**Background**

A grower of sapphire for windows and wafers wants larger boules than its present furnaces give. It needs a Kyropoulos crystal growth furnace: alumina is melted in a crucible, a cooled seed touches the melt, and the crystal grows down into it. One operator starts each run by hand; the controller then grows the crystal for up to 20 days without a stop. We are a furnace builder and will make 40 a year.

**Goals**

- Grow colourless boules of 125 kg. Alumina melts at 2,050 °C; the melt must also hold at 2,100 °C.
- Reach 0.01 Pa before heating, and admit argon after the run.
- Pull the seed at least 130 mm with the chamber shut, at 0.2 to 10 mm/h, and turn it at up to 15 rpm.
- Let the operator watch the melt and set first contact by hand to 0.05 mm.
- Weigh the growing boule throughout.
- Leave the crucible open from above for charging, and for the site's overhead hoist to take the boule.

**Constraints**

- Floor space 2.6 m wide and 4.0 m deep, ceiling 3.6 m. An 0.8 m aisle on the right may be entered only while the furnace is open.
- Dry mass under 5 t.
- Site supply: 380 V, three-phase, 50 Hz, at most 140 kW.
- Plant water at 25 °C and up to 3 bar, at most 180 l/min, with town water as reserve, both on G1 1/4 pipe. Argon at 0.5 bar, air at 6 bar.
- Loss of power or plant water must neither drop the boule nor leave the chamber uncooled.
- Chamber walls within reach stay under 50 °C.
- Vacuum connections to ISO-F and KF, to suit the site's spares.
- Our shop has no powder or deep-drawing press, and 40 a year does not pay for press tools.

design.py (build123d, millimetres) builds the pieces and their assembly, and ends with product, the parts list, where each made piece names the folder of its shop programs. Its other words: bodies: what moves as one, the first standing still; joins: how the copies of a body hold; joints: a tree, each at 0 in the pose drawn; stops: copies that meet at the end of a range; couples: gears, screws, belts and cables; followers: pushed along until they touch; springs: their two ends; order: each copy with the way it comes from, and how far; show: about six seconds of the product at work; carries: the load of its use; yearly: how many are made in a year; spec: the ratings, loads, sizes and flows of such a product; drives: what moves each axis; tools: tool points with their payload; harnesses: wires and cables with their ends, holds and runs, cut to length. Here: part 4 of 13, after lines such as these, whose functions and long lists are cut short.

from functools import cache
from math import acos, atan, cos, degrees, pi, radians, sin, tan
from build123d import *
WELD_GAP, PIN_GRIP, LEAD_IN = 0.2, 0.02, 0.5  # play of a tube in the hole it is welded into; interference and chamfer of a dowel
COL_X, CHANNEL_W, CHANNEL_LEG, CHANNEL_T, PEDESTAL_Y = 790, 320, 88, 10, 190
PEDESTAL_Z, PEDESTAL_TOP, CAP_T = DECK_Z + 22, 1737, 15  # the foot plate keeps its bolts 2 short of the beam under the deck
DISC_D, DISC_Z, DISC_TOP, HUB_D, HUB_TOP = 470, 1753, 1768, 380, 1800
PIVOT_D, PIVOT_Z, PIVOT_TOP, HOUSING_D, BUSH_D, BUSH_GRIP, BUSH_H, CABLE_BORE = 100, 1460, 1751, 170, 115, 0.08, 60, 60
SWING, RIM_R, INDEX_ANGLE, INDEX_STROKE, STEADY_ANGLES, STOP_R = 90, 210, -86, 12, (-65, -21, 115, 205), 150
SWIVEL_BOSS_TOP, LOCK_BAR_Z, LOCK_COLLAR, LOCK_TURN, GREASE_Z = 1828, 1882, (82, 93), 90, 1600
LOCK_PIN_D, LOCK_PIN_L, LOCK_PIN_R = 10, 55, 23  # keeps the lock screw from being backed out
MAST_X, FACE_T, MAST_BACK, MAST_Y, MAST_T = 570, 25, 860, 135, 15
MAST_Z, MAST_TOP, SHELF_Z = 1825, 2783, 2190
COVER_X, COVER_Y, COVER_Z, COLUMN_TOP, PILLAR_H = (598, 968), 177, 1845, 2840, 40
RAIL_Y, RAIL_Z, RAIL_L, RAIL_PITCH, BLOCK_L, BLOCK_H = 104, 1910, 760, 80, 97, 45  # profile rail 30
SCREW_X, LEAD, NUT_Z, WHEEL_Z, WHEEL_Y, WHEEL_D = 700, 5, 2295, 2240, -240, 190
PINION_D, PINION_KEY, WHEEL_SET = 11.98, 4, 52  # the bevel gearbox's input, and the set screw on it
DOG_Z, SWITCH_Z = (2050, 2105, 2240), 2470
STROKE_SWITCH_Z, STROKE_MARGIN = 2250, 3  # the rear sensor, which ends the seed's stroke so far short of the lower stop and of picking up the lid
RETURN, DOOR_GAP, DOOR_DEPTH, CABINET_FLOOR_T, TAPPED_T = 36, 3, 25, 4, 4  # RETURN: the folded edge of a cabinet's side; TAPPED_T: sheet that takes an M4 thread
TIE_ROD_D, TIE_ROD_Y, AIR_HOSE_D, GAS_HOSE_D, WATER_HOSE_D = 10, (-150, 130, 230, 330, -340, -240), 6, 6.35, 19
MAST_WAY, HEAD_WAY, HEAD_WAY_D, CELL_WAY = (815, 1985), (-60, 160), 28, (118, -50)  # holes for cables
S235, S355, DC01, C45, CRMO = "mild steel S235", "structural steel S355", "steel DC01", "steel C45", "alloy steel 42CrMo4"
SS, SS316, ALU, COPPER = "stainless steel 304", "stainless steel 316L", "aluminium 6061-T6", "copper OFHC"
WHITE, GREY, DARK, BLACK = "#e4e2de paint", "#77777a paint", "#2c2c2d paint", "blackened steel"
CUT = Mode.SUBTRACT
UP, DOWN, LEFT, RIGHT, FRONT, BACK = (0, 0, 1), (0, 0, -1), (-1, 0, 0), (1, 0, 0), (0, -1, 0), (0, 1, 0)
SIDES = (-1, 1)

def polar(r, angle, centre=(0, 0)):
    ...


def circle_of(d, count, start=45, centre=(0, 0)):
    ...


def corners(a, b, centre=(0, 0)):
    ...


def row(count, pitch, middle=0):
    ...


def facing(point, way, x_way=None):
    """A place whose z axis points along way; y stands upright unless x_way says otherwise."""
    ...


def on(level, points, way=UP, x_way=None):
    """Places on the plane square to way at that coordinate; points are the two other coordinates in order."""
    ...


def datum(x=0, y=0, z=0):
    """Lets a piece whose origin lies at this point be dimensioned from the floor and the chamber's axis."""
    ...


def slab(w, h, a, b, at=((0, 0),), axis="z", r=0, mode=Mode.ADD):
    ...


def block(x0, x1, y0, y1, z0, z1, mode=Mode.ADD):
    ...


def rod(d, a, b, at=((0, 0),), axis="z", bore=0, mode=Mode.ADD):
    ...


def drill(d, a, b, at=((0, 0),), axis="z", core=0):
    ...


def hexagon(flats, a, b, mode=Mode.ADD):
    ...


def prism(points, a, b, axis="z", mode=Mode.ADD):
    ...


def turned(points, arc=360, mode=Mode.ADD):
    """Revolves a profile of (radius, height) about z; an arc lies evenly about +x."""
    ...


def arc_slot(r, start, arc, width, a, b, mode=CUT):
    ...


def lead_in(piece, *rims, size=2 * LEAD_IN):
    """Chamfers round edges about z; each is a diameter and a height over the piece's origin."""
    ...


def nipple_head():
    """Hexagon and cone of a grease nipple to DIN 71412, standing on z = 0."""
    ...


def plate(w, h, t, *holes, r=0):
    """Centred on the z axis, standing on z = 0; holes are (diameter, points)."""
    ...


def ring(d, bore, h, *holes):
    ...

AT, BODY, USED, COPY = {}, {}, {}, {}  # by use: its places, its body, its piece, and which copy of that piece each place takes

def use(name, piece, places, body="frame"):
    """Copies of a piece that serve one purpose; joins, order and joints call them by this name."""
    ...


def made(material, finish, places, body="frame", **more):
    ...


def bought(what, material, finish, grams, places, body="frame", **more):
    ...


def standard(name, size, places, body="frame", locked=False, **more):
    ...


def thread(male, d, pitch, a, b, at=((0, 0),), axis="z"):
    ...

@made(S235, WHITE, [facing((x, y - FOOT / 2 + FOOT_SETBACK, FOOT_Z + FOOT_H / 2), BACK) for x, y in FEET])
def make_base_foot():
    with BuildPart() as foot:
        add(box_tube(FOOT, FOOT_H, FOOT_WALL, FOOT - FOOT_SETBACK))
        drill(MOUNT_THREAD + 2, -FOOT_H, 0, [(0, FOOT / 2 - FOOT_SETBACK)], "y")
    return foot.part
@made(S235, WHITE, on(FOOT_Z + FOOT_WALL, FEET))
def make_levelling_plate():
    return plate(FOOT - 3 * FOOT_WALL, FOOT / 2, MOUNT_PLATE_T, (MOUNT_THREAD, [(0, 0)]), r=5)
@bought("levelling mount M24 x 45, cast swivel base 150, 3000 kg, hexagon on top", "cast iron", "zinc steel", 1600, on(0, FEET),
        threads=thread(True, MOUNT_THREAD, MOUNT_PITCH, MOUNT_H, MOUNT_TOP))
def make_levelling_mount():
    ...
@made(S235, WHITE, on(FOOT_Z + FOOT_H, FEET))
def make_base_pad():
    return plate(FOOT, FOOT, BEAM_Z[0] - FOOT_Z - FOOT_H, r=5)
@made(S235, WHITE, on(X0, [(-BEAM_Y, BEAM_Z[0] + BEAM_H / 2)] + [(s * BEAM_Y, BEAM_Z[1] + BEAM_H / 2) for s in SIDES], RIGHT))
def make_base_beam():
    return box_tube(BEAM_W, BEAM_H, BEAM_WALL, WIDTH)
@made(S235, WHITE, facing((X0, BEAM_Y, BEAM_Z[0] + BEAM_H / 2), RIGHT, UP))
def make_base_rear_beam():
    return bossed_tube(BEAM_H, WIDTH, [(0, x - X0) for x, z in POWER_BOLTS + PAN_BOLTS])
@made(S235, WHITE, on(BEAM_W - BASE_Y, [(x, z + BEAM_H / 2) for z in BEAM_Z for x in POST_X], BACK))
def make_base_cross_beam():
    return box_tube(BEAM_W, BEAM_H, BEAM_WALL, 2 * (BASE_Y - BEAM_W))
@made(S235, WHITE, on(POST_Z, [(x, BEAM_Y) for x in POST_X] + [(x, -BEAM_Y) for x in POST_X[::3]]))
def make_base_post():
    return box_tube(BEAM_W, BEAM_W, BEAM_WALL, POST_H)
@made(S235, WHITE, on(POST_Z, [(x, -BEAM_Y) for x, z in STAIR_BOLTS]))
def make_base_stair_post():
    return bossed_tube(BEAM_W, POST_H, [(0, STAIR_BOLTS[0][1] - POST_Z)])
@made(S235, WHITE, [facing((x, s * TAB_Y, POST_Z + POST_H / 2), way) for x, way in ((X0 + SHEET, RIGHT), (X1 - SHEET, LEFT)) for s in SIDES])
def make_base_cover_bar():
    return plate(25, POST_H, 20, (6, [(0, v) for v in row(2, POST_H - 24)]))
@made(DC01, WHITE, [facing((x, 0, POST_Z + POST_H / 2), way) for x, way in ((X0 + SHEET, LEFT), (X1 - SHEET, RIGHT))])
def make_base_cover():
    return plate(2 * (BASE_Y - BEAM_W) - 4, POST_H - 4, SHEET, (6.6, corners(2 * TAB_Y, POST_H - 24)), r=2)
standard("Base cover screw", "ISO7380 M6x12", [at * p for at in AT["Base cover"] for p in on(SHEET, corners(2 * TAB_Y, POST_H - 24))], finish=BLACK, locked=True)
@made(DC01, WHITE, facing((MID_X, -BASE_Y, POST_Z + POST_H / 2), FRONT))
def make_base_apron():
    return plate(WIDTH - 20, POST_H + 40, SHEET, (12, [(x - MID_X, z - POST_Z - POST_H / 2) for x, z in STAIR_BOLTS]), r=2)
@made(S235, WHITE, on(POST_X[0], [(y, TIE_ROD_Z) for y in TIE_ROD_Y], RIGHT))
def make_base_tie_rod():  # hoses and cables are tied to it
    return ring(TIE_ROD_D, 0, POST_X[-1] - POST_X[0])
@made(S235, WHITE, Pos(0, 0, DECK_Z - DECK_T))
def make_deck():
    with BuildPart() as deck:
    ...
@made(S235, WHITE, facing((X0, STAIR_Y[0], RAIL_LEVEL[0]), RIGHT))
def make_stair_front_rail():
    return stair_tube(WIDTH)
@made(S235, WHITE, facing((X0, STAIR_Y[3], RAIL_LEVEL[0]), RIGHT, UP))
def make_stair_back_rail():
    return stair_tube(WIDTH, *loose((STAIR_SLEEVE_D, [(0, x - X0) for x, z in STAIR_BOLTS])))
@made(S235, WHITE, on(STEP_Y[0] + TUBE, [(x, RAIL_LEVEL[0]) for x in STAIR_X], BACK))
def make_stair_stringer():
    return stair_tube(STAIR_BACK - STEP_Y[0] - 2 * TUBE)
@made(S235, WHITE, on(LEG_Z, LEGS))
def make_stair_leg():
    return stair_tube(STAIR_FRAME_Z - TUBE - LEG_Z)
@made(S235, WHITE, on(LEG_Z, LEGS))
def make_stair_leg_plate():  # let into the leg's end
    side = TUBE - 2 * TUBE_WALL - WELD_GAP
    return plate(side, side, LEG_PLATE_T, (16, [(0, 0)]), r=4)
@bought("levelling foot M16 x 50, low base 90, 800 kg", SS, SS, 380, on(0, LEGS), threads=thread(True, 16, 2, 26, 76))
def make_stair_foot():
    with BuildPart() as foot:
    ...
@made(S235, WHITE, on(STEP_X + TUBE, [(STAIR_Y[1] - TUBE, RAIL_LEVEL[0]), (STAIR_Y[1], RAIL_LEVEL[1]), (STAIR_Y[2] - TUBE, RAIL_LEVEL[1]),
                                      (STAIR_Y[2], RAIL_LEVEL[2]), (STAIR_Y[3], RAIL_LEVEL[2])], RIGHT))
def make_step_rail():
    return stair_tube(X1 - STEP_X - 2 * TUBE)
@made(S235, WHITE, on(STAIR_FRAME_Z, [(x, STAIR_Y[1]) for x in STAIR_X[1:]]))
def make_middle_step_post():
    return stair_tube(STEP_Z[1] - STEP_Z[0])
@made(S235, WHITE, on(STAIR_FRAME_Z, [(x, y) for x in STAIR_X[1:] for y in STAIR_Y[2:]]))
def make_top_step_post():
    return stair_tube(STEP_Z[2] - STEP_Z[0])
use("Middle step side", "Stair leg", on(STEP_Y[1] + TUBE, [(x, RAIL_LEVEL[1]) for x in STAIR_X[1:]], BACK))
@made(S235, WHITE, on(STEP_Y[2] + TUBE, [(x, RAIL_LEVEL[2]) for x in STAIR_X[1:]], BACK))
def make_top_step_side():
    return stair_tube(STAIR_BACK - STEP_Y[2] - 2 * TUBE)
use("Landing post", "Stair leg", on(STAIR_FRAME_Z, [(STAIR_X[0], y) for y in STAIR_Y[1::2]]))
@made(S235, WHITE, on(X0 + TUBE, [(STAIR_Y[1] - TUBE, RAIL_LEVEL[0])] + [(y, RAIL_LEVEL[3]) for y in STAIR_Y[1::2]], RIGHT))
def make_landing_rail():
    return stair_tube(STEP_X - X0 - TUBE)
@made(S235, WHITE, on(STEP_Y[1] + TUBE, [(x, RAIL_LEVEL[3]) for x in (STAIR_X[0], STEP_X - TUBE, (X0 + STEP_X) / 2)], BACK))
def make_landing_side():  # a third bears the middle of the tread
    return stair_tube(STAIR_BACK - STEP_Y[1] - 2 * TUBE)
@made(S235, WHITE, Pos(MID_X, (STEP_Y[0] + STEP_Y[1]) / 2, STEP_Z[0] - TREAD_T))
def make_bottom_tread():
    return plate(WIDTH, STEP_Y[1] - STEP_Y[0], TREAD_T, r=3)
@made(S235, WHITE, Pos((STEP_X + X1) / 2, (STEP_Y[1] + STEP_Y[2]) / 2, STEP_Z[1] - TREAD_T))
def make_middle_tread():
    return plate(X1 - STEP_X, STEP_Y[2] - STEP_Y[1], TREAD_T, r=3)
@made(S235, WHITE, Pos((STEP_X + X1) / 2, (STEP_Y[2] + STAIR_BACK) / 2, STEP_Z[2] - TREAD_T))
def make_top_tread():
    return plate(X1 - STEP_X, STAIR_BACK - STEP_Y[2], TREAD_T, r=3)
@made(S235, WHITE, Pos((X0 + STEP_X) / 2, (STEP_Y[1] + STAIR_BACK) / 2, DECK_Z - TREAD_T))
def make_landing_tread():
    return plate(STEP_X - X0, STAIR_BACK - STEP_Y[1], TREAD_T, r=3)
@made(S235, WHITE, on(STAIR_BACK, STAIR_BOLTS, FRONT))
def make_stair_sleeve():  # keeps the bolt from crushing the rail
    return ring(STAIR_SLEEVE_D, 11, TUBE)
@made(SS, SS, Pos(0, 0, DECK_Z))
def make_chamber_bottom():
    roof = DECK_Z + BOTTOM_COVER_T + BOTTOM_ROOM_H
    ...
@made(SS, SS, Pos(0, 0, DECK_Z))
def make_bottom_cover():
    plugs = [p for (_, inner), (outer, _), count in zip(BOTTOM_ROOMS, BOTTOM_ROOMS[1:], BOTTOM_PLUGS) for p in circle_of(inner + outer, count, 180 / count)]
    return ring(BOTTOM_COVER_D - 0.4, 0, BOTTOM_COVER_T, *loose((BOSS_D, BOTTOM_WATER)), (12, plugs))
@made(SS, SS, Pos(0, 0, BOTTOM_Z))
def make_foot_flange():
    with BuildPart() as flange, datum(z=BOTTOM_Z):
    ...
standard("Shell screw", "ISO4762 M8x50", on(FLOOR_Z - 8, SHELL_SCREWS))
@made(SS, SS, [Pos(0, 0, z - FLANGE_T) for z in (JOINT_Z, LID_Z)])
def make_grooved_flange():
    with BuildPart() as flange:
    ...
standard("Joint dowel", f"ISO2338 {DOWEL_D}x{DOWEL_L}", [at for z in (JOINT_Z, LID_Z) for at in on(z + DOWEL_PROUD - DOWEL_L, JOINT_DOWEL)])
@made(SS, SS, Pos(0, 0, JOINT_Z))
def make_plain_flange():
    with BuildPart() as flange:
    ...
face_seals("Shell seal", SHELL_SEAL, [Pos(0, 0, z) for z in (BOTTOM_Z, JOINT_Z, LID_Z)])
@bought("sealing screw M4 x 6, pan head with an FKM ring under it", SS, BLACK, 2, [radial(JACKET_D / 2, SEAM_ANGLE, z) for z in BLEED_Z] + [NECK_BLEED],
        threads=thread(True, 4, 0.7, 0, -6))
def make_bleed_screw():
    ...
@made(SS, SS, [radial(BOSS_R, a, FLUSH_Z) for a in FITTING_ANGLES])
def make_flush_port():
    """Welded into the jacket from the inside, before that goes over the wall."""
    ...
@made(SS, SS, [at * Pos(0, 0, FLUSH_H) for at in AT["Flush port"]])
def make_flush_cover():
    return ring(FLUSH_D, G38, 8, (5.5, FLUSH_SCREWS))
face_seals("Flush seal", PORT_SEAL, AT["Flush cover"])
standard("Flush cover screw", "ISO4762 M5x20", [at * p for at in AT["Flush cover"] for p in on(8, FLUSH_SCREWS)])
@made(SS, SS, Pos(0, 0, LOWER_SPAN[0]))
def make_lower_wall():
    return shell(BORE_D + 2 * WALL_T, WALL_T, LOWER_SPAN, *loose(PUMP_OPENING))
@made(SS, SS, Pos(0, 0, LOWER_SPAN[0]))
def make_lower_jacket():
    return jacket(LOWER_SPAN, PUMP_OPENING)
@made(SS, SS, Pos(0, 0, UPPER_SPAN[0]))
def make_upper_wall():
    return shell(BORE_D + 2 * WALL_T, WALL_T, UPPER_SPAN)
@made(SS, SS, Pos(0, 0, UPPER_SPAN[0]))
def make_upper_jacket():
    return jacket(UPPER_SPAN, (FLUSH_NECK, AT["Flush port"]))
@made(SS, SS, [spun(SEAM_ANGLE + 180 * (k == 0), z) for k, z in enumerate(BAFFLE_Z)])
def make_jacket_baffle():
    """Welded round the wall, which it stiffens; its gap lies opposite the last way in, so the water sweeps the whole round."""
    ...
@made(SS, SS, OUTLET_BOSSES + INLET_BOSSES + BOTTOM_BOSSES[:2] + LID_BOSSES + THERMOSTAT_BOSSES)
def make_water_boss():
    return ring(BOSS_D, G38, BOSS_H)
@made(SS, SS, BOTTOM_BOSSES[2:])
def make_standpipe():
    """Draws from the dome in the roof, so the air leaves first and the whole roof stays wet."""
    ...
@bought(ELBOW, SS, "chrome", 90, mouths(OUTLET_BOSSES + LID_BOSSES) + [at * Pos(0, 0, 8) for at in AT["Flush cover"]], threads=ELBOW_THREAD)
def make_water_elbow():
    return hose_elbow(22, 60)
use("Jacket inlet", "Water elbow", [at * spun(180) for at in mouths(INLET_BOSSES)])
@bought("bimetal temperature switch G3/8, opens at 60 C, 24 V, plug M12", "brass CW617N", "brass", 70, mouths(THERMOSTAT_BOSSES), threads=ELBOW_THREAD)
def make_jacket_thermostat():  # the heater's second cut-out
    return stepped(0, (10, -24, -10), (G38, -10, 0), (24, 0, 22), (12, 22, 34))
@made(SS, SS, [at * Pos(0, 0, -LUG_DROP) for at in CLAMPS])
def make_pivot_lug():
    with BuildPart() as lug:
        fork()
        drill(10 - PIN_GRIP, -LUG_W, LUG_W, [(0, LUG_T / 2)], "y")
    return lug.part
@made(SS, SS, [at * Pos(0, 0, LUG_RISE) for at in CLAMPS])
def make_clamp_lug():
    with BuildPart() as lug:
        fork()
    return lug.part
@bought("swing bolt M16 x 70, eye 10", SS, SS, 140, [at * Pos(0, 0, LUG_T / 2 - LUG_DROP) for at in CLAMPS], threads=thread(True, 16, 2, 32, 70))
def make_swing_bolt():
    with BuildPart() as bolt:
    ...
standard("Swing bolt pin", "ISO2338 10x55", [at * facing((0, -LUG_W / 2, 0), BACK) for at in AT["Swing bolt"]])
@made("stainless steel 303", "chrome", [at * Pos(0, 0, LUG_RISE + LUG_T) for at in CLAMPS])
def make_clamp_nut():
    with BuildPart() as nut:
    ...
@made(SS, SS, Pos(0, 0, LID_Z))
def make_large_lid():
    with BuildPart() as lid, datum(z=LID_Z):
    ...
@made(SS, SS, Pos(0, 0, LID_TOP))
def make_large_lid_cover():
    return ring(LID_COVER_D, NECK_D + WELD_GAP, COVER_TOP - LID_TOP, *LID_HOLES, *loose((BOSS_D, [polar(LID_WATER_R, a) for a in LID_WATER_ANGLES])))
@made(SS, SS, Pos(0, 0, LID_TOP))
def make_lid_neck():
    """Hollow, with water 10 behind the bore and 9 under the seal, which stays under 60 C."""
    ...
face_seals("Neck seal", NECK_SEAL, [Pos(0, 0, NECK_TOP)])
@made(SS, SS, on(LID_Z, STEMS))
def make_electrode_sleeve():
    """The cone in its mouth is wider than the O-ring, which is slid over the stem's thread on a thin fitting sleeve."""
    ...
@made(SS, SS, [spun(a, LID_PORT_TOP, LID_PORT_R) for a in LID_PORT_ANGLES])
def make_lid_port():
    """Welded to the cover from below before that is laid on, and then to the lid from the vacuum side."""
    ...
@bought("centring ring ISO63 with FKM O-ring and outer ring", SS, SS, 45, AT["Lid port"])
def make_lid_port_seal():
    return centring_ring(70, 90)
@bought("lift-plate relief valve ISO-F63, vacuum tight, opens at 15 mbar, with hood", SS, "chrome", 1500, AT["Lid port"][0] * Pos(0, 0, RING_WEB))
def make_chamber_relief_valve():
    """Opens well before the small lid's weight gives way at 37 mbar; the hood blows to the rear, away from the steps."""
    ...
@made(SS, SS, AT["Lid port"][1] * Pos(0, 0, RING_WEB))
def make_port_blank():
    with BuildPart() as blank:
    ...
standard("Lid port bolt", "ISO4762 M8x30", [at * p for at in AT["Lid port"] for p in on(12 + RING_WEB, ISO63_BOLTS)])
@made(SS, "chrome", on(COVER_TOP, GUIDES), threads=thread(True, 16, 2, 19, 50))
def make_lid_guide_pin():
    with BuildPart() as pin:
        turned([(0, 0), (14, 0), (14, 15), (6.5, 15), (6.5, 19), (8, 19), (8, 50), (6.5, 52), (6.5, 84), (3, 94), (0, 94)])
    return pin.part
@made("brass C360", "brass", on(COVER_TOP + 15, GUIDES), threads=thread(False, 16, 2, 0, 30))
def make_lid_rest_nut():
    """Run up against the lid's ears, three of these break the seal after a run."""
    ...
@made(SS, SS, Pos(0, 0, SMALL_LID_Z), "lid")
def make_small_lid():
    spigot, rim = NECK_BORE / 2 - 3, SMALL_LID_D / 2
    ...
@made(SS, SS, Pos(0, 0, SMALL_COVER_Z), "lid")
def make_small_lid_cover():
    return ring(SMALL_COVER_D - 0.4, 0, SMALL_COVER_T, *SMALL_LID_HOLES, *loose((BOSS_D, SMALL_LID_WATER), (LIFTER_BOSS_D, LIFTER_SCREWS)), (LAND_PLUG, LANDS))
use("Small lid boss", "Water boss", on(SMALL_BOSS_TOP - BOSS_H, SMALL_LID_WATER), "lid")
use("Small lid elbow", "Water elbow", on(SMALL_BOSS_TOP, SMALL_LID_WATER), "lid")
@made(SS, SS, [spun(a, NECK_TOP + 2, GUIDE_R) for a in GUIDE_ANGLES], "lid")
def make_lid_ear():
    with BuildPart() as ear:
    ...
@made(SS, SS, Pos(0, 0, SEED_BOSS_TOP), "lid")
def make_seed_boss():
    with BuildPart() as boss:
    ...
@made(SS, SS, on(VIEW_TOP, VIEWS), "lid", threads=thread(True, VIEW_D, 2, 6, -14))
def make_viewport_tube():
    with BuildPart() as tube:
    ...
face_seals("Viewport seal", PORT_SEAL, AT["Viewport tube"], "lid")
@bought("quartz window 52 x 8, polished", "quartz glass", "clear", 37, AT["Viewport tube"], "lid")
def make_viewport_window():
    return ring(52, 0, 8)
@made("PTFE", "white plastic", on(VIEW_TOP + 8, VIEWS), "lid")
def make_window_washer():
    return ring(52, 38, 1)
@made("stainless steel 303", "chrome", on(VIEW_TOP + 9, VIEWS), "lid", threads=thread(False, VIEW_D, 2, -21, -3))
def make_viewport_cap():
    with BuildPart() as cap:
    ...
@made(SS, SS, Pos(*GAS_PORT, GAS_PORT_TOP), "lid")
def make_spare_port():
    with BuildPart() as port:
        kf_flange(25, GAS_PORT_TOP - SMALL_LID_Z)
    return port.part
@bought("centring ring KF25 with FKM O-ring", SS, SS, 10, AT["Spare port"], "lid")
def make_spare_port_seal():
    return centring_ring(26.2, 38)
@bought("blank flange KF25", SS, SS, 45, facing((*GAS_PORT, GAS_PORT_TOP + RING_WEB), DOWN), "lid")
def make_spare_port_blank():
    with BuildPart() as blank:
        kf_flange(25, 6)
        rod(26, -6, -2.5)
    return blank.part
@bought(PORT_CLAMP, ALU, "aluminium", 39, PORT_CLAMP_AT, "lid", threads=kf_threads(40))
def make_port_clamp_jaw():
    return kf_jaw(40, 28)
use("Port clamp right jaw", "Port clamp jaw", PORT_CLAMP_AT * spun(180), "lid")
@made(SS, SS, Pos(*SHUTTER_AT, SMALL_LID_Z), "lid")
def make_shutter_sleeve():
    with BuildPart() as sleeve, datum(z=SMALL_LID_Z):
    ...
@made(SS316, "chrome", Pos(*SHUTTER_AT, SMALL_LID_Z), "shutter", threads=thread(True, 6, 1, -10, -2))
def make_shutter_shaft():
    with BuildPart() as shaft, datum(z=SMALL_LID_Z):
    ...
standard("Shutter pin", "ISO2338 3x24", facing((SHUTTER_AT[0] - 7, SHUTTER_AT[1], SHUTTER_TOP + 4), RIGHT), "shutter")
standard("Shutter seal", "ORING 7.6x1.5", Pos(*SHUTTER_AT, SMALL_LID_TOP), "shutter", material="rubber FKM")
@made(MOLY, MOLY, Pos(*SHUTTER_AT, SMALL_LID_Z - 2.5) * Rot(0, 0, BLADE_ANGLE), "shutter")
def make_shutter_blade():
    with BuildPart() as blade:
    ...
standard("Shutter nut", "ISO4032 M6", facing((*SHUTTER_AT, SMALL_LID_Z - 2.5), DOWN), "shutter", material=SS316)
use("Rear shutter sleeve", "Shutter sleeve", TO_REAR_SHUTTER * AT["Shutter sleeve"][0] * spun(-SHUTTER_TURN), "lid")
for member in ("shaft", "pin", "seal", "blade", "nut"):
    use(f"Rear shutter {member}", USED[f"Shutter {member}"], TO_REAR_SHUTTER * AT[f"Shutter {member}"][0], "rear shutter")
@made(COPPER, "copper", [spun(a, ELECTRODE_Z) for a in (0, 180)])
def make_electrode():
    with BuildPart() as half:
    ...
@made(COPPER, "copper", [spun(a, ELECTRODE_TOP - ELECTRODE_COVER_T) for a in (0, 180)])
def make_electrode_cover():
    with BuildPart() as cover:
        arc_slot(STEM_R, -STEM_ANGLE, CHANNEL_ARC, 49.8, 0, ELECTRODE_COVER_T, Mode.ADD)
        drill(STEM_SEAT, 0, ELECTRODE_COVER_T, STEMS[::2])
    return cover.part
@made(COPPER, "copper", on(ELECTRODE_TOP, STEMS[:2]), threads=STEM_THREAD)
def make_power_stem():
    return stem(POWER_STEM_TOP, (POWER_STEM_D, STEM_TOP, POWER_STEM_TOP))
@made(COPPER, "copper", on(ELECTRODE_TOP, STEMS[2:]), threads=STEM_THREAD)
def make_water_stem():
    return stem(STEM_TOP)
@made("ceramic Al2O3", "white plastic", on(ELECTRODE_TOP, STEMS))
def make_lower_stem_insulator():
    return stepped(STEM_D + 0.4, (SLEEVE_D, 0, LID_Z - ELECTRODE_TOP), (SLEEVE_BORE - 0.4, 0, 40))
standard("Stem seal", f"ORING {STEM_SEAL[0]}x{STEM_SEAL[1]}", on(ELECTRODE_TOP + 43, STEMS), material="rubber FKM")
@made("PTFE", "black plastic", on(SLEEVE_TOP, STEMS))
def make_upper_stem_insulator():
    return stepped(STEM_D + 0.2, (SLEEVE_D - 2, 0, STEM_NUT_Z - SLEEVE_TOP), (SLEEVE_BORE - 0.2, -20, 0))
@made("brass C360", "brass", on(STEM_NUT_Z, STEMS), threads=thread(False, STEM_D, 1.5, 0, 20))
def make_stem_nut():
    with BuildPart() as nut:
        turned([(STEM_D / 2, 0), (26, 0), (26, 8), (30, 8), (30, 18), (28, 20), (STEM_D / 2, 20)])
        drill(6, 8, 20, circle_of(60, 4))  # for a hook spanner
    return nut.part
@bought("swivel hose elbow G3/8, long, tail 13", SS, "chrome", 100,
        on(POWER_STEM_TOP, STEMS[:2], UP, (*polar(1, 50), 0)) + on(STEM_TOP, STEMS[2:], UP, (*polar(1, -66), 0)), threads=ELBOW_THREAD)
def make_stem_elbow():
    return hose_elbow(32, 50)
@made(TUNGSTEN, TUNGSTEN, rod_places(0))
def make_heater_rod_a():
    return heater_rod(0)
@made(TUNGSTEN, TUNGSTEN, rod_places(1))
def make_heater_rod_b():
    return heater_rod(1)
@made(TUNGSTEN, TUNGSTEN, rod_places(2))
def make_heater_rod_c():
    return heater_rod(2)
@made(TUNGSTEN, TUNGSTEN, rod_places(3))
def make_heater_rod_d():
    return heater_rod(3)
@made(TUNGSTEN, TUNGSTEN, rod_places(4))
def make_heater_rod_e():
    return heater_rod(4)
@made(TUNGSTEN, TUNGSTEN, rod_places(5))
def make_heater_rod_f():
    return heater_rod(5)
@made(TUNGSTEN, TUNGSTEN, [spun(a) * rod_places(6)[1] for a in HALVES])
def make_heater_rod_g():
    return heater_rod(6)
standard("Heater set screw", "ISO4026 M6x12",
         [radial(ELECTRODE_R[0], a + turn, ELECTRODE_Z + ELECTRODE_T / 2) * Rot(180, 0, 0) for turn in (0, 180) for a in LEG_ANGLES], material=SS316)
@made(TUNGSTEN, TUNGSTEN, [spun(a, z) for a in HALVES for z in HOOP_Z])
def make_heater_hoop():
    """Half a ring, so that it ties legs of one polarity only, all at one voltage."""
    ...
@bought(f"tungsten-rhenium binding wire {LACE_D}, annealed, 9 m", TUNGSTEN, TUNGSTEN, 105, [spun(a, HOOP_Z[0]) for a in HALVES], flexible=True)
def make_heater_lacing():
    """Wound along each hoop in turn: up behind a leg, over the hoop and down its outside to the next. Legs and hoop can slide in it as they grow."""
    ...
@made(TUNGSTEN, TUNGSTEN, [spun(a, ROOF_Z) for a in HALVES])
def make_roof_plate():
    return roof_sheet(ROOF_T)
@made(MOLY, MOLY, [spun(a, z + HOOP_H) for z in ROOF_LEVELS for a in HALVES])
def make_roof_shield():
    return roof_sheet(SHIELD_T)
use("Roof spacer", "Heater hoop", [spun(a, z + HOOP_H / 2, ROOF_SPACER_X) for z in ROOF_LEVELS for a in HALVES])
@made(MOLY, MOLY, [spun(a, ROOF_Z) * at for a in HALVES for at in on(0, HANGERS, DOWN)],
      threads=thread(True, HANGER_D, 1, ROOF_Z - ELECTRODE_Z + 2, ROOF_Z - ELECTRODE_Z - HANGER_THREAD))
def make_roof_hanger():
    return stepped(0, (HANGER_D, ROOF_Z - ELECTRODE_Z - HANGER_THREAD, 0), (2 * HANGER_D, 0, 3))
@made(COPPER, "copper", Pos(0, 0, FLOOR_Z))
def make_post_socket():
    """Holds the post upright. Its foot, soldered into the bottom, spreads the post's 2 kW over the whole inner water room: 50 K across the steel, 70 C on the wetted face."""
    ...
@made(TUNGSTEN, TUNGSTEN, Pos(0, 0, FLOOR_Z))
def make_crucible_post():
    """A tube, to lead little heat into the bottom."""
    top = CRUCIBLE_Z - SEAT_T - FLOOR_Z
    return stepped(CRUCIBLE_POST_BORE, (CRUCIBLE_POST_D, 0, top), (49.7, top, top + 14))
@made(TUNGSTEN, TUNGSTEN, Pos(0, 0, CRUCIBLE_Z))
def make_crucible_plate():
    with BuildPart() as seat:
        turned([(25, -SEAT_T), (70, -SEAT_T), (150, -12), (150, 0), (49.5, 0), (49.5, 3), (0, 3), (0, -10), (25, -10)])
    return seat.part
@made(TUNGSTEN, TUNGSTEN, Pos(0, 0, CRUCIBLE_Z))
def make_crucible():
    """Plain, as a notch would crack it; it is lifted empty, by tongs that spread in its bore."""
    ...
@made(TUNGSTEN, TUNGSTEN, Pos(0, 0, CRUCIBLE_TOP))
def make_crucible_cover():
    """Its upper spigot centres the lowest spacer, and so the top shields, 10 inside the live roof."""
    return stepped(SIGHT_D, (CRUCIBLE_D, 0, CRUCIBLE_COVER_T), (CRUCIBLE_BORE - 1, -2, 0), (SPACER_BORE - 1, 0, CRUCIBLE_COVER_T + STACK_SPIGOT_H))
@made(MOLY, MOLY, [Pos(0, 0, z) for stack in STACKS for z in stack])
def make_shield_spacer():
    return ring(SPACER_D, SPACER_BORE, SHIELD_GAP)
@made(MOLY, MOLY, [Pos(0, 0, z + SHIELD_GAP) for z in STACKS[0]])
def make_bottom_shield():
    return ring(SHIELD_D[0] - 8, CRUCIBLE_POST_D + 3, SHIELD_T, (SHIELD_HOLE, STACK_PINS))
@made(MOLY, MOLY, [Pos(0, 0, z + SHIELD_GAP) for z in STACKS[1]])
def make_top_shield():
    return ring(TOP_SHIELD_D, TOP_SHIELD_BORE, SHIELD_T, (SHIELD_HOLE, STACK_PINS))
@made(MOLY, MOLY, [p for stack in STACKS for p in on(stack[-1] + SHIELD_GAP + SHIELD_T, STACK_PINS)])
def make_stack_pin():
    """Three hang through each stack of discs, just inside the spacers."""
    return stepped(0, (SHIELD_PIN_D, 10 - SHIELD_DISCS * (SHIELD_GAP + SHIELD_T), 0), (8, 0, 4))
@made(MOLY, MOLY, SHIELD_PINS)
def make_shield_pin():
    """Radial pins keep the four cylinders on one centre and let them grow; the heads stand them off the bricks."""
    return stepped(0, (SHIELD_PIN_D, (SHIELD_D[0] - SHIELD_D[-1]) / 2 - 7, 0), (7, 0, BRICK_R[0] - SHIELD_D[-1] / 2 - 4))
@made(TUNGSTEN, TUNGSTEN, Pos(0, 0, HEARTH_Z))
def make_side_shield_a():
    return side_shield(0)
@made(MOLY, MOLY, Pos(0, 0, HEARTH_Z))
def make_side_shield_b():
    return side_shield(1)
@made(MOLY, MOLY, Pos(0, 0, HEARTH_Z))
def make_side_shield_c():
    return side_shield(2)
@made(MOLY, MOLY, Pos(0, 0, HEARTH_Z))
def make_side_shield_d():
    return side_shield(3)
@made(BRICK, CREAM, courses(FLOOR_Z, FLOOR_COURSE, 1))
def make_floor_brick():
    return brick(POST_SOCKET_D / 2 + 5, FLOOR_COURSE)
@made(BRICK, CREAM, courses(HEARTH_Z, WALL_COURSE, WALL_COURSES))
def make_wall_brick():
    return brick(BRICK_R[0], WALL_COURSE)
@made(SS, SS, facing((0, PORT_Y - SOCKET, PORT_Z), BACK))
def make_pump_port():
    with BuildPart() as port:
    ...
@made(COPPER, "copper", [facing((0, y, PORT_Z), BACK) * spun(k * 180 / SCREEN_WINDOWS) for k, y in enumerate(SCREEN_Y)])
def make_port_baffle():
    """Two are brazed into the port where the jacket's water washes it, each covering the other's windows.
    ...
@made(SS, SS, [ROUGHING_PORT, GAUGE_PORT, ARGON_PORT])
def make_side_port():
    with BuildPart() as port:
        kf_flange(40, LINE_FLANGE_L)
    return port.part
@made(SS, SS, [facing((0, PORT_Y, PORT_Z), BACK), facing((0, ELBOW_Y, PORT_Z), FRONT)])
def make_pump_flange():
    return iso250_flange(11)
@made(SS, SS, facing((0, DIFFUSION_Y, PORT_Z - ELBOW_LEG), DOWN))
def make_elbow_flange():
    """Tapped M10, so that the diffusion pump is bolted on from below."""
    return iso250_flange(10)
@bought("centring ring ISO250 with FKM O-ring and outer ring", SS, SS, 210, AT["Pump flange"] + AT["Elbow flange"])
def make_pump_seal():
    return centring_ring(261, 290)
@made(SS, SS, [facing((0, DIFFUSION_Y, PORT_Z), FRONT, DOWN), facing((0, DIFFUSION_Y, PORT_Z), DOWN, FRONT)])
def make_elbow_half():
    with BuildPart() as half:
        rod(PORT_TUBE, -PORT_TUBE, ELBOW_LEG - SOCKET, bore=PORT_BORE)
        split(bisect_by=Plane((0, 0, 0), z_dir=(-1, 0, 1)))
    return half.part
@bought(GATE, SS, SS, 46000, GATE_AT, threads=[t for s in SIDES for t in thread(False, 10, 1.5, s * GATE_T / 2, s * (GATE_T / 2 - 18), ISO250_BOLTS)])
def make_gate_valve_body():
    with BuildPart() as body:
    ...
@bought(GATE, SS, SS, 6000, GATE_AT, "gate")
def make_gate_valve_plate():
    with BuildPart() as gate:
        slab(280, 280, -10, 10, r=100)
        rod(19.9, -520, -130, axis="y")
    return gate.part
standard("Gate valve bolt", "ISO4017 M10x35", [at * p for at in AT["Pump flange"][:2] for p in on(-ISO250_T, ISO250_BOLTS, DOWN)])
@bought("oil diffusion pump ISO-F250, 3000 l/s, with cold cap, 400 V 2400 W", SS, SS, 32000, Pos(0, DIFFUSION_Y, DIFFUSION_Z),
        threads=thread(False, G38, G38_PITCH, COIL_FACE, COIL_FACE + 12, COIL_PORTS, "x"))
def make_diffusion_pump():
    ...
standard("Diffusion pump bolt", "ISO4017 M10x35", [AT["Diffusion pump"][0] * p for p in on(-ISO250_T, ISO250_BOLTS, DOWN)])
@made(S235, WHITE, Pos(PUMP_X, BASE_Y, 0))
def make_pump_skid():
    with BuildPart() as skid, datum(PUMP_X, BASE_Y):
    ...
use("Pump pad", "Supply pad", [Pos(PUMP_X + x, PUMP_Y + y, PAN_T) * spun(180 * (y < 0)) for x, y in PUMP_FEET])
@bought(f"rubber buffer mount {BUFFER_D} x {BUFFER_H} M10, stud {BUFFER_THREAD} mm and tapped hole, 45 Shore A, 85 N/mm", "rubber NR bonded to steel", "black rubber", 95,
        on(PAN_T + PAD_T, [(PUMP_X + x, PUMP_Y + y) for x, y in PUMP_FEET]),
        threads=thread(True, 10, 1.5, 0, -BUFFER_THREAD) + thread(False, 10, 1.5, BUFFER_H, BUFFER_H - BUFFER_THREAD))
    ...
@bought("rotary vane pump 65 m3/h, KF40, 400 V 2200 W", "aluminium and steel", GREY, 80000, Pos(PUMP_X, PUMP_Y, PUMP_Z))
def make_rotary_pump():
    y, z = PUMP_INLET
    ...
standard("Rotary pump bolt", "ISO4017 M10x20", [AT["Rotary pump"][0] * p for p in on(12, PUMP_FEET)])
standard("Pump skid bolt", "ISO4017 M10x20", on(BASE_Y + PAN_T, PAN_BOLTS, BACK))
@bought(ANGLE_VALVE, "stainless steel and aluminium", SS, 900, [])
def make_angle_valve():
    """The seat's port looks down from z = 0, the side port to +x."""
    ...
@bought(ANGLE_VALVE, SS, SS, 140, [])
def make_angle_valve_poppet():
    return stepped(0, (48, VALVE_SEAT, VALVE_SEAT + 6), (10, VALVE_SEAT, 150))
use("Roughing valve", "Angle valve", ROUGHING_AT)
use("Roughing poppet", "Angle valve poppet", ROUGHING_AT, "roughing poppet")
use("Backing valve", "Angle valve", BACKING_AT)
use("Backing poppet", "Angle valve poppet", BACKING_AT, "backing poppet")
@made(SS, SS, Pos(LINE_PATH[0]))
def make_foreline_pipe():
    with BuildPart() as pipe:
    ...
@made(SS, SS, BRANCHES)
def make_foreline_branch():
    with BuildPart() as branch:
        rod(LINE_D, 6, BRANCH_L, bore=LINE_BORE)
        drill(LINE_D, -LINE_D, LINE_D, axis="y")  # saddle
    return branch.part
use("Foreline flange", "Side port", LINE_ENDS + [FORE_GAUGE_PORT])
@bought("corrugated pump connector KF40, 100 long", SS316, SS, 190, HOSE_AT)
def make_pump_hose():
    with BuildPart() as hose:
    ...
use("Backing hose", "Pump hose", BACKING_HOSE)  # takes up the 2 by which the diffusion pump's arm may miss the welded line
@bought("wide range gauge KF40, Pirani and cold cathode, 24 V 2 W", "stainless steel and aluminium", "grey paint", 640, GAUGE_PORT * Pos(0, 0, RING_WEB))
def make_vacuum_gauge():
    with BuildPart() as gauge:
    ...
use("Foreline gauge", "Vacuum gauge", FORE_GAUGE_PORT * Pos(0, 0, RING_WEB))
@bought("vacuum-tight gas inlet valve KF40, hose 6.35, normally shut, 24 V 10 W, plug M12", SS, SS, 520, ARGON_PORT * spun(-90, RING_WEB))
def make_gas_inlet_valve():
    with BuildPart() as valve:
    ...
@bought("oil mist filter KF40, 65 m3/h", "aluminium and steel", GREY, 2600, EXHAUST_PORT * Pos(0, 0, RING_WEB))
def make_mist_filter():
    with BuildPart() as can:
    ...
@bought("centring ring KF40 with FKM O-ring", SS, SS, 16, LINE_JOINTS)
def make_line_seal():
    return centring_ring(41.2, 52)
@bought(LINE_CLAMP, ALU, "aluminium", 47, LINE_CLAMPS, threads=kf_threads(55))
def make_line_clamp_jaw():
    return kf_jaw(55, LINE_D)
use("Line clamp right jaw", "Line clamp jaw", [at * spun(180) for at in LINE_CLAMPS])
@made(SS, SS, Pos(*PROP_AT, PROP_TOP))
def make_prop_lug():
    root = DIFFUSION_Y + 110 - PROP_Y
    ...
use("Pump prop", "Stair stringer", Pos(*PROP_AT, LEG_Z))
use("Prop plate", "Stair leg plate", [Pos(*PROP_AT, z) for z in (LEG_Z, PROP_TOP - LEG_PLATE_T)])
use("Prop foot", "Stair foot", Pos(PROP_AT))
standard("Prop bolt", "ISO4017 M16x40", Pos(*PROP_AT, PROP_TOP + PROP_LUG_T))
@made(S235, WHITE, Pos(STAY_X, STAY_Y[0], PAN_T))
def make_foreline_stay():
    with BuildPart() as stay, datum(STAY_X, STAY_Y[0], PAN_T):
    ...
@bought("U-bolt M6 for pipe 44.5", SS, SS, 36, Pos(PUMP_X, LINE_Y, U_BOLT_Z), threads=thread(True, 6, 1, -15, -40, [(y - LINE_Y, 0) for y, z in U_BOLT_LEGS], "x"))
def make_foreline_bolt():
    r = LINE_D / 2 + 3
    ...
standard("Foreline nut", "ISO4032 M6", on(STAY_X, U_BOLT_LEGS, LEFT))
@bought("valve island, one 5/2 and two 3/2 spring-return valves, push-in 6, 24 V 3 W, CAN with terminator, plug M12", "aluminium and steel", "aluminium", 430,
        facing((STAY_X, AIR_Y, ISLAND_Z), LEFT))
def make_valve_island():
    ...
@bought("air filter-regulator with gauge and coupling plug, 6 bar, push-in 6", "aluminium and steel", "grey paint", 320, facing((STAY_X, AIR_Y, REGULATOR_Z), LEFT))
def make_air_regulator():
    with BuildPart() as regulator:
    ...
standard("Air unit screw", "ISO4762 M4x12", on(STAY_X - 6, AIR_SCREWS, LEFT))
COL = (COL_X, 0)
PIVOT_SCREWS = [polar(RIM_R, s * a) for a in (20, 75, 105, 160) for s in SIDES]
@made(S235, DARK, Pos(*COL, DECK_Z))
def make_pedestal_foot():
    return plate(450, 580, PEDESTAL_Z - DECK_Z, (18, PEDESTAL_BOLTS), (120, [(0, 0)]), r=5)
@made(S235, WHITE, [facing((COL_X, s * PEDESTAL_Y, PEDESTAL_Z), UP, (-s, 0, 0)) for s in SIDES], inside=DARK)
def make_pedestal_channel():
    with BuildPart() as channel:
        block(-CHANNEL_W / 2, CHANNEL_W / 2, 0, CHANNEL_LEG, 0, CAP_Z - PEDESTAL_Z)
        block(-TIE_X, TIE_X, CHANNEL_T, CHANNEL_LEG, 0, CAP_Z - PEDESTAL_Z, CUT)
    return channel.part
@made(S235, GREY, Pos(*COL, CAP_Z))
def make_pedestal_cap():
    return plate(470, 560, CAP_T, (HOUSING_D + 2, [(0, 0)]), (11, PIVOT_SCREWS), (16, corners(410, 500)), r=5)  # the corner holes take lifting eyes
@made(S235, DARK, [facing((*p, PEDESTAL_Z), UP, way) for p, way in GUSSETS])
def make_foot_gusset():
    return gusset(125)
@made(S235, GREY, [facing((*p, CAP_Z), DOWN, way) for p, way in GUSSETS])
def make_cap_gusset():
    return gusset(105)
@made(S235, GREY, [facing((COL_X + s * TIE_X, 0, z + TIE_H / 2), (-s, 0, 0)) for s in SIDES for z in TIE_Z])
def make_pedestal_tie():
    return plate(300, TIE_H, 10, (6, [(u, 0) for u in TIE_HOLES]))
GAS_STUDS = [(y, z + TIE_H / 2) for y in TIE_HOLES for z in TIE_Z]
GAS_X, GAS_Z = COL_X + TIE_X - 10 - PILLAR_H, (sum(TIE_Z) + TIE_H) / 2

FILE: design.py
GAS_UNITS, GAS_UNIT_HOLES = [(85, 1310), (85, 1130)], [(0, v) for v in row(2, 100)]
GAS_AXIS, GAS_REACH, GAS_GRIP = 22, 44, 8  # the fittings' axis over the panel, their mouths from a unit's middle, and their depth
GAS_SCREWS = [(y + u, z + v) for y, z in GAS_UNITS for u, v in GAS_UNIT_HOLES]


@bought("hexagon standoff M6 x 40, male-female", C45, "zinc steel", 26, [], threads=thread(True, 6, 1, 0, -10) + thread(False, 6, 1, PILLAR_H, PILLAR_H - 14))
def make_standoff():
    with BuildPart() as pillar:
        hexagon(10, 0, PILLAR_H)
        rod(6, -10, 0)
        drill(6, PILLAR_H - 14, PILLAR_H)
    return pillar.part


use("Gas panel standoff", "Standoff", on(GAS_X + PILLAR_H, GAS_STUDS, LEFT))


@made(SS, SS, Pos(GAS_X, 0, GAS_Z))
def make_gas_panel():
    with BuildPart() as panel, datum(z=GAS_Z):
        slab(150, 520, -TAPPED_T, 0, [(45, GAS_Z)], "x", r=4)
        drill(6.6, -TAPPED_T, 0, GAS_STUDS, "x")
        drill(4, -TAPPED_T, 0, GAS_SCREWS, "x")
    return panel.part


def gas_unit(length, width):
    """A flow block on a foot strip, with a tube fitting at each end and its drive beside it."""
    with BuildPart() as body:
        slab(25, 112, 0, 3, r=3)
        slab(25, 76, 3, 34, r=2)
        rod(13, -GAS_REACH, GAS_REACH, [(0, GAS_AXIS)], "y")
        block(-12 - width, -12, -length / 2, length / 2, 5, 34)
        drill(4.6, -GAS_REACH, GAS_REACH, [(0, GAS_AXIS)], "y")
        for end in (-GAS_REACH, GAS_REACH - GAS_GRIP):
            drill(GAS_HOSE_D, end, end + GAS_GRIP, [(0, GAS_AXIS)], "y")
        drill(4.5, 0, 3, GAS_UNIT_HOLES)
    return body.part


@bought("argon mass flow controller 20 slm, tube 6.35, 24 V 4 W", SS316, "white paint", 700, on(GAS_X, GAS_UNITS[:1], RIGHT))
def make_argon_controller():
    return gas_unit(76, 85)


@bought("argon solenoid stop valve, tube 6.35, normally shut, 24 V 8 W", SS316, SS, 550, on(GAS_X, GAS_UNITS[1:], RIGHT))
def make_argon_valve():
    return gas_unit(36, 50)


standard("Gas panel screw", "ISO7380 M6x12", on(GAS_X - TAPPED_T, GAS_STUDS, LEFT), locked=True)
standard("Gas unit screw", "ISO7380 M4x8", on(GAS_X + 3, GAS_SCREWS, RIGHT))


# ======== Swivel: a hollow shaft in two bronze bushes, standing on a thrust bearing

THRUST = "axial ball bearing 100 x 135 x 25 with solid cage, size 51120, static 290 kN"
THRUST_Z = DISC_Z - 25
BUSH_Z = (PIVOT_Z, THRUST_Z - BUSH_H - 8)
COLLAR_SCREWS = circle_of(80, 4)
MAST_BOLTS = [polar(165, s * a) for a in (25, 75, 105, 155) for s in SIDES]
INDEX_AT, LOCK_AT = polar(RIM_R, INDEX_ANGLE, COL), polar(RIM_R, 0, COL)
LOCK_FREE = degrees(acos((((HUB_D + LOCK_PIN_D) / 2) ** 2 - RIM_R ** 2 - LOCK_PIN_R ** 2) / (2 * RIM_R * LOCK_PIN_R)))  # here the lock's pin meets the mast's foot
LOCK_PIN_AT = polar(LOCK_PIN_R, LOCK_FREE - LOCK_TURN)


@made(S355, DARK, Pos(*COL, PEDESTAL_TOP))
def make_pivot_flange():
    return ring(450, HOUSING_D + WELD_GAP, PIVOT_TOP - PEDESTAL_TOP, (10, PIVOT_SCREWS), (16 - PIN_GRIP, [polar(STOP_R, 90)]),
                (12, [polar(RIM_R, INDEX_ANGLE + a) for a in (0, SWING)]))


@made(S355, DARK, Pos(*COL, PIVOT_Z))
def make_pivot_housing():
    with BuildPart() as housing, datum(z=PIVOT_Z):
        rod(HOUSING_D, PIVOT_Z, PIVOT_TOP, bore=PIVOT_D + 8)
        drill(BUSH_D, PIVOT_Z, PIVOT_Z + BUSH_H)
        drill(BUSH_D, BUSH_Z[1], THRUST_Z)
        drill(135.5, THRUST_Z, PIVOT_TOP)
        drill(8, -HOUSING_D / 2, 0, [(0, GREASE_Z)], "x")
    return housing.part


@bought("grease nipple DIN 71412 A, M8", C45, "zinc steel", 4, facing((COL_X - HOUSING_D / 2, 0, GREASE_Z), LEFT), threads=thread(True, 8, 1.25, 0, -6))
def make_grease_nipple():  # fills the room between the two bushes
    with BuildPart() as nipple:
        rod(8, -6, 0)
        nipple_head()
        drill(2, -6, 9)
    return nipple.part


@made("bronze CuSn12", "bronze", [Pos(*COL, z) for z in BUSH_Z])
def make_pivot_bush():
    skin, bore = BUSH_D + BUSH_GRIP, PIVOT_D + BUSH_GRIP  # the bore closes by as much when the bush is pressed in
    with BuildPart() as bush:
        rod(skin, 0, BUSH_H, bore=bore)
        lead_in(bush, *[(d, z) for d in (skin, bore) for z in (0, BUSH_H)])
    return bush.part


@bought(THRUST, "bearing steel 100Cr6", "steel", 620, Pos(*COL, THRUST_Z))
def make_thrust_bearing_seat():
    with BuildPart() as seat:
        rod(135, 0, 7, bore=102)
        rod(131, 7, 18, bore=104)  # balls in their cage
    return seat.part


@bought(THRUST, "bearing steel 100Cr6", "steel", 350, Pos(*COL, THRUST_Z + 18), "column")
def make_thrust_bearing_washer():
    return ring(135, PIVOT_D, 7)


standard("Swing stop pin", "ISO2338 16x28", Pos(*polar(STOP_R, 90, COL), PEDESTAL_TOP))


@made(S355, "steel", Pos(*COL, DISC_Z), "column")
def make_pivot_shaft():
    with BuildPart() as shaft, datum(z=DISC_Z):
        bore, journal, seat, low, top = CABLE_BORE / 2, PIVOT_D / 2 - 0.04, (PIVOT_D + PIN_GRIP) / 2, PIVOT_Z - 0.5, HUB_TOP - 8
        turned([(bore + 2, low), (journal - 2, low), (journal, low + 2), (journal, THRUST_Z - 3), (seat, THRUST_Z), (seat, top), (bore + 2, top), (bore, top - 2), (bore, low + 2)])
        drill(8, PIVOT_Z - 0.5, PIVOT_Z + 23, COLLAR_SCREWS)
    return shaft.part


@made(S235, BLACK, Pos(*COL, PIVOT_Z - 12.5), "column")
def make_pivot_collar():
    return ring(135, CABLE_BORE, 12, (9, COLLAR_SCREWS))

standard("Pivot collar screw", "ISO4762 M8x30", [AT["Pivot collar"][0] * p for p in on(0, COLLAR_SCREWS, DOWN)], "column")
STEADIES = [polar(RIM_R + 3, a) for a in STEADY_ANGLES]


@made(S355, GREY, Pos(*COL, DISC_Z), "column", threads=thread(False, 12, 1.75, DISC_TOP - DISC_Z, 0, STEADIES))
def make_swivel_disc():
    with BuildPart() as disc, datum(z=DISC_Z):
        rod(DISC_D, DISC_Z, DISC_TOP, bore=PIVOT_D + 0.1)
        rod(HUB_D, DISC_TOP, HUB_TOP, bore=PIVOT_D + 0.1)
        arc_slot(STOP_R, 90 - SWING, SWING, 16.2, DISC_Z, DISC_Z + 14)  # the stop pin runs here
        drill(12, HUB_TOP - 26, HUB_TOP, MAST_BOLTS)
        drill(12, DISC_Z, DISC_TOP, STEADIES)
        drill(12.02, DISC_Z, DISC_TOP, [polar(RIM_R, INDEX_ANGLE)])
        drill(14, DISC_Z, DISC_TOP, [(RIM_R, 0)])
    return disc.part


@made(C45, "zinc steel", [Pos(COL_X + x, y, DISC_TOP) for x, y in STEADIES], "column", threads=thread(True, 12, 1.75, -3, PIVOT_TOP + 0.5 - DISC_TOP))
def make_steady_screw():
    """Its tip runs just clear of the pivot flange and catches the column if it is knocked."""
    with BuildPart() as screw:
        hexagon(30, 0, 42)
        rod(9.4, -3, 0)
        rod(12, PIVOT_TOP + 0.5 - DISC_TOP, -3)
    return screw.part


@made(S235, GREY, on(DISC_TOP, [INDEX_AT, LOCK_AT]), "column", threads=thread(False, 20, 1.5, SWIVEL_BOSS_TOP - DISC_TOP, 25))
def make_swivel_boss():
    with BuildPart() as boss:
        rod(32, 0, SWIVEL_BOSS_TOP - DISC_TOP, bore=20)
        drill(21, 0, 25)
    return boss.part


PLUNGER = "index plunger M20 x 1.5, long pin 12, with rest position"


@bought(PLUNGER, SS, SS, 110, Pos(*INDEX_AT, SWIVEL_BOSS_TOP), "column", threads=thread(True, 20, 1.5, 0, -25))
def make_index_plunger_body():
    with BuildPart() as body:
        rod(20, -25, 30, bore=12)
        hexagon(27, 0, 12)
        drill(12, 0, 12)
        drill(16, -10, -5 + INDEX_STROKE)
    return body.part


@bought(PLUNGER, SS, BLACK, 170, Pos(*INDEX_AT, SWIVEL_BOSS_TOP), "index pin")
def make_index_plunger_pin():
    with BuildPart() as pin:
        rod(11.94, PIVOT_TOP + 2 - INDEX_STROKE - SWIVEL_BOSS_TOP, 40)
        rod(15.8, -10, -5)
        with Locations((0, 0, 48)):
            Sphere(16)
    return pin.part


@made(C45, BLACK, Pos(*LOCK_AT, PIVOT_TOP), "lock", threads=thread(True, 20, 1.5, 40, LOCK_COLLAR[0] - 4))
def make_swing_lock_screw():
    with BuildPart() as screw:
        rod(13, 0, 40)
        rod(20, 40, LOCK_COLLAR[0] - 4)
        rod(17.5, LOCK_COLLAR[0] - 4, LOCK_COLLAR[0])
        rod(64, *LOCK_COLLAR)
        rod(24, LOCK_COLLAR[1], LOCK_BAR_Z + 14 - PIVOT_TOP)
        drill(12, -12, 12, [(0, LOCK_BAR_Z - PIVOT_TOP)], "x")
        drill(LOCK_PIN_D - PIN_GRIP, *LOCK_COLLAR, [LOCK_PIN_AT])
    return screw.part


standard("Swing lock pin", f"ISO2338 {LOCK_PIN_D}x{LOCK_PIN_L}", AT["Swing lock screw"][0] * Pos(*LOCK_PIN_AT, LOCK_COLLAR[1] - LOCK_PIN_L), "lock")


@made(C45, BLACK, facing((*LOCK_AT, LOCK_BAR_Z), RIGHT), "lock")
def make_swing_lock_bar():
    with BuildPart() as bar:
        turned([(0, -58), (5.9, -58), (5.9, -14), (6.02, -12), (6.02, 70), (9.5, 76), (9.5, 94, 6), (0, 94)])
    return bar.part


# ======== Mast: welded plate, with two rails on its face

FACE_X, MAST_IN = MAST_X + FACE_T, MAST_Y - MAST_T
SCREW_AT = (SCREW_X, 0)
SHELF_TOP, CROWN_TOP, STOP_H = SHELF_Z + MAST_T, MAST_TOP + MAST_T, 15
RAIL_HOLES = row(10, RAIL_PITCH, RAIL_L / 2)
RAIL_SCREWS = [(s * RAIL_Y, RAIL_Z + z) for s in SIDES for z in RAIL_HOLES]
RAIL_STOPS = [(s * RAIL_Y, z) for z in (RAIL_Z - STOP_H / 2, RAIL_Z + RAIL_L + STOP_H / 2) for s in SIDES]
STOP_SCREWS = [(y + u, z) for y, z in RAIL_STOPS for u in row(2, 22)]
CROWN_SCREWS = corners(200, 2 * MAST_Y - MAST_T, ((FACE_X + MAST_BACK) / 2, 0))
CROWN_PILLARS, REAR_PILLARS = corners(190, 180, (730, 0)), [(x, 2120) for x in (660, 810)]
GEARBOX_SCREWS, SUPPORT_SCREWS = corners(84, 84), circle_of(70, 4)
SWITCH_SCREWS, STROKE_SCREWS = [[(MAST_X + x, z) for x in (7, 18)] for z in (SWITCH_Z, STROKE_SWITCH_Z)]


def about_screw(points):
    return [(SCREW_X + x, y) for x, y in points]


@made(S235, DARK, Pos(*COL, HUB_TOP), "column")
def make_mast_foot():
    return ring(HUB_D, CABLE_BORE, MAST_Z - HUB_TOP, (13.5, MAST_BOLTS))


def mast_side(d, holes):
    with BuildPart() as side, datum(FACE_X, 0, MAST_Z):
        prism([(FACE_X + 70, MAST_Z), (MAST_BACK, MAST_Z), (MAST_BACK, MAST_TOP), (FACE_X, MAST_TOP), (FACE_X, RAIL_Z - STOP_H)], -MAST_T / 2, MAST_T / 2, "y")
        drill(8, MAST_TOP - 20, MAST_TOP, [(x, 0) for x, y in CROWN_SCREWS[::2]])
        drill(d, -MAST_T, MAST_T, holes, "y")
        drill(40, -MAST_T, MAST_T, [(MAST_BACK - 70, MAST_TOP - 60)], "y")  # for a sling
        drill(50, -MAST_T, MAST_T, [MAST_WAY], "y")
    return side.part


@made(S235, DARK, Pos(FACE_X, MAST_T / 2 - MAST_Y, MAST_Z), "column")
def make_mast_front_side():
    return mast_side(23, [(SCREW_X, WHEEL_Z)])


@made(S235, DARK, Pos(FACE_X, MAST_Y - MAST_T / 2, MAST_Z), "column")
def make_mast_rear_side():
    return mast_side(6, REAR_PILLARS)


@made(S235, "#68737a paint", Pos(MAST_X, 0, RAIL_Z), "column")
def make_mast_face():
    top = RAIL_Z + RAIL_L + STOP_H
    with BuildPart() as face, datum(MAST_X, 0, RAIL_Z):
        block(MAST_X, FACE_X, -MAST_Y, MAST_Y, RAIL_Z - STOP_H, top)
        slab(76, 2 * (top - SHELF_TOP), MAST_X, FACE_X, [(0, top)], "x", r=6, mode=CUT)  # the nut bracket runs here
        drill(8, MAST_X, FACE_X, RAIL_SCREWS, "x")
        drill(6, MAST_X, MAST_X + 15, STOP_SCREWS, "x")
        drill(4, -MAST_Y, 15 - MAST_Y, SWITCH_SCREWS, "y")
        drill(4, MAST_Y - 15, MAST_Y, STROKE_SCREWS, "y")
    return face.part


@made(S235, DARK, facing((MAST_BACK - MAST_T, 0, (SHELF_Z + MAST_TOP) / 2), RIGHT), "column")
def make_mast_back():
    key_way = (-WHEEL_SET, WHEEL_Z - (SHELF_Z + MAST_TOP) / 2)  # to the set screw of the handwheel's shaft
    return plate(2 * MAST_IN, MAST_TOP - SHELF_Z, MAST_T, (120, [(0, v) for v in row(2, 340)]), (30, [key_way]))


@made(S235, DARK, Pos(*SCREW_AT, SHELF_Z), "column")
def make_mast_shelf():
    with BuildPart() as shelf:
        block(FACE_X - SCREW_X, MAST_BACK - MAST_T - SCREW_X, -MAST_IN, MAST_IN, 0, MAST_T)
        drill(30, 0, MAST_T, [(0, 0), (100, 70)])
        drill(6.6, 0, MAST_T, GEARBOX_SCREWS)
    return shelf.part
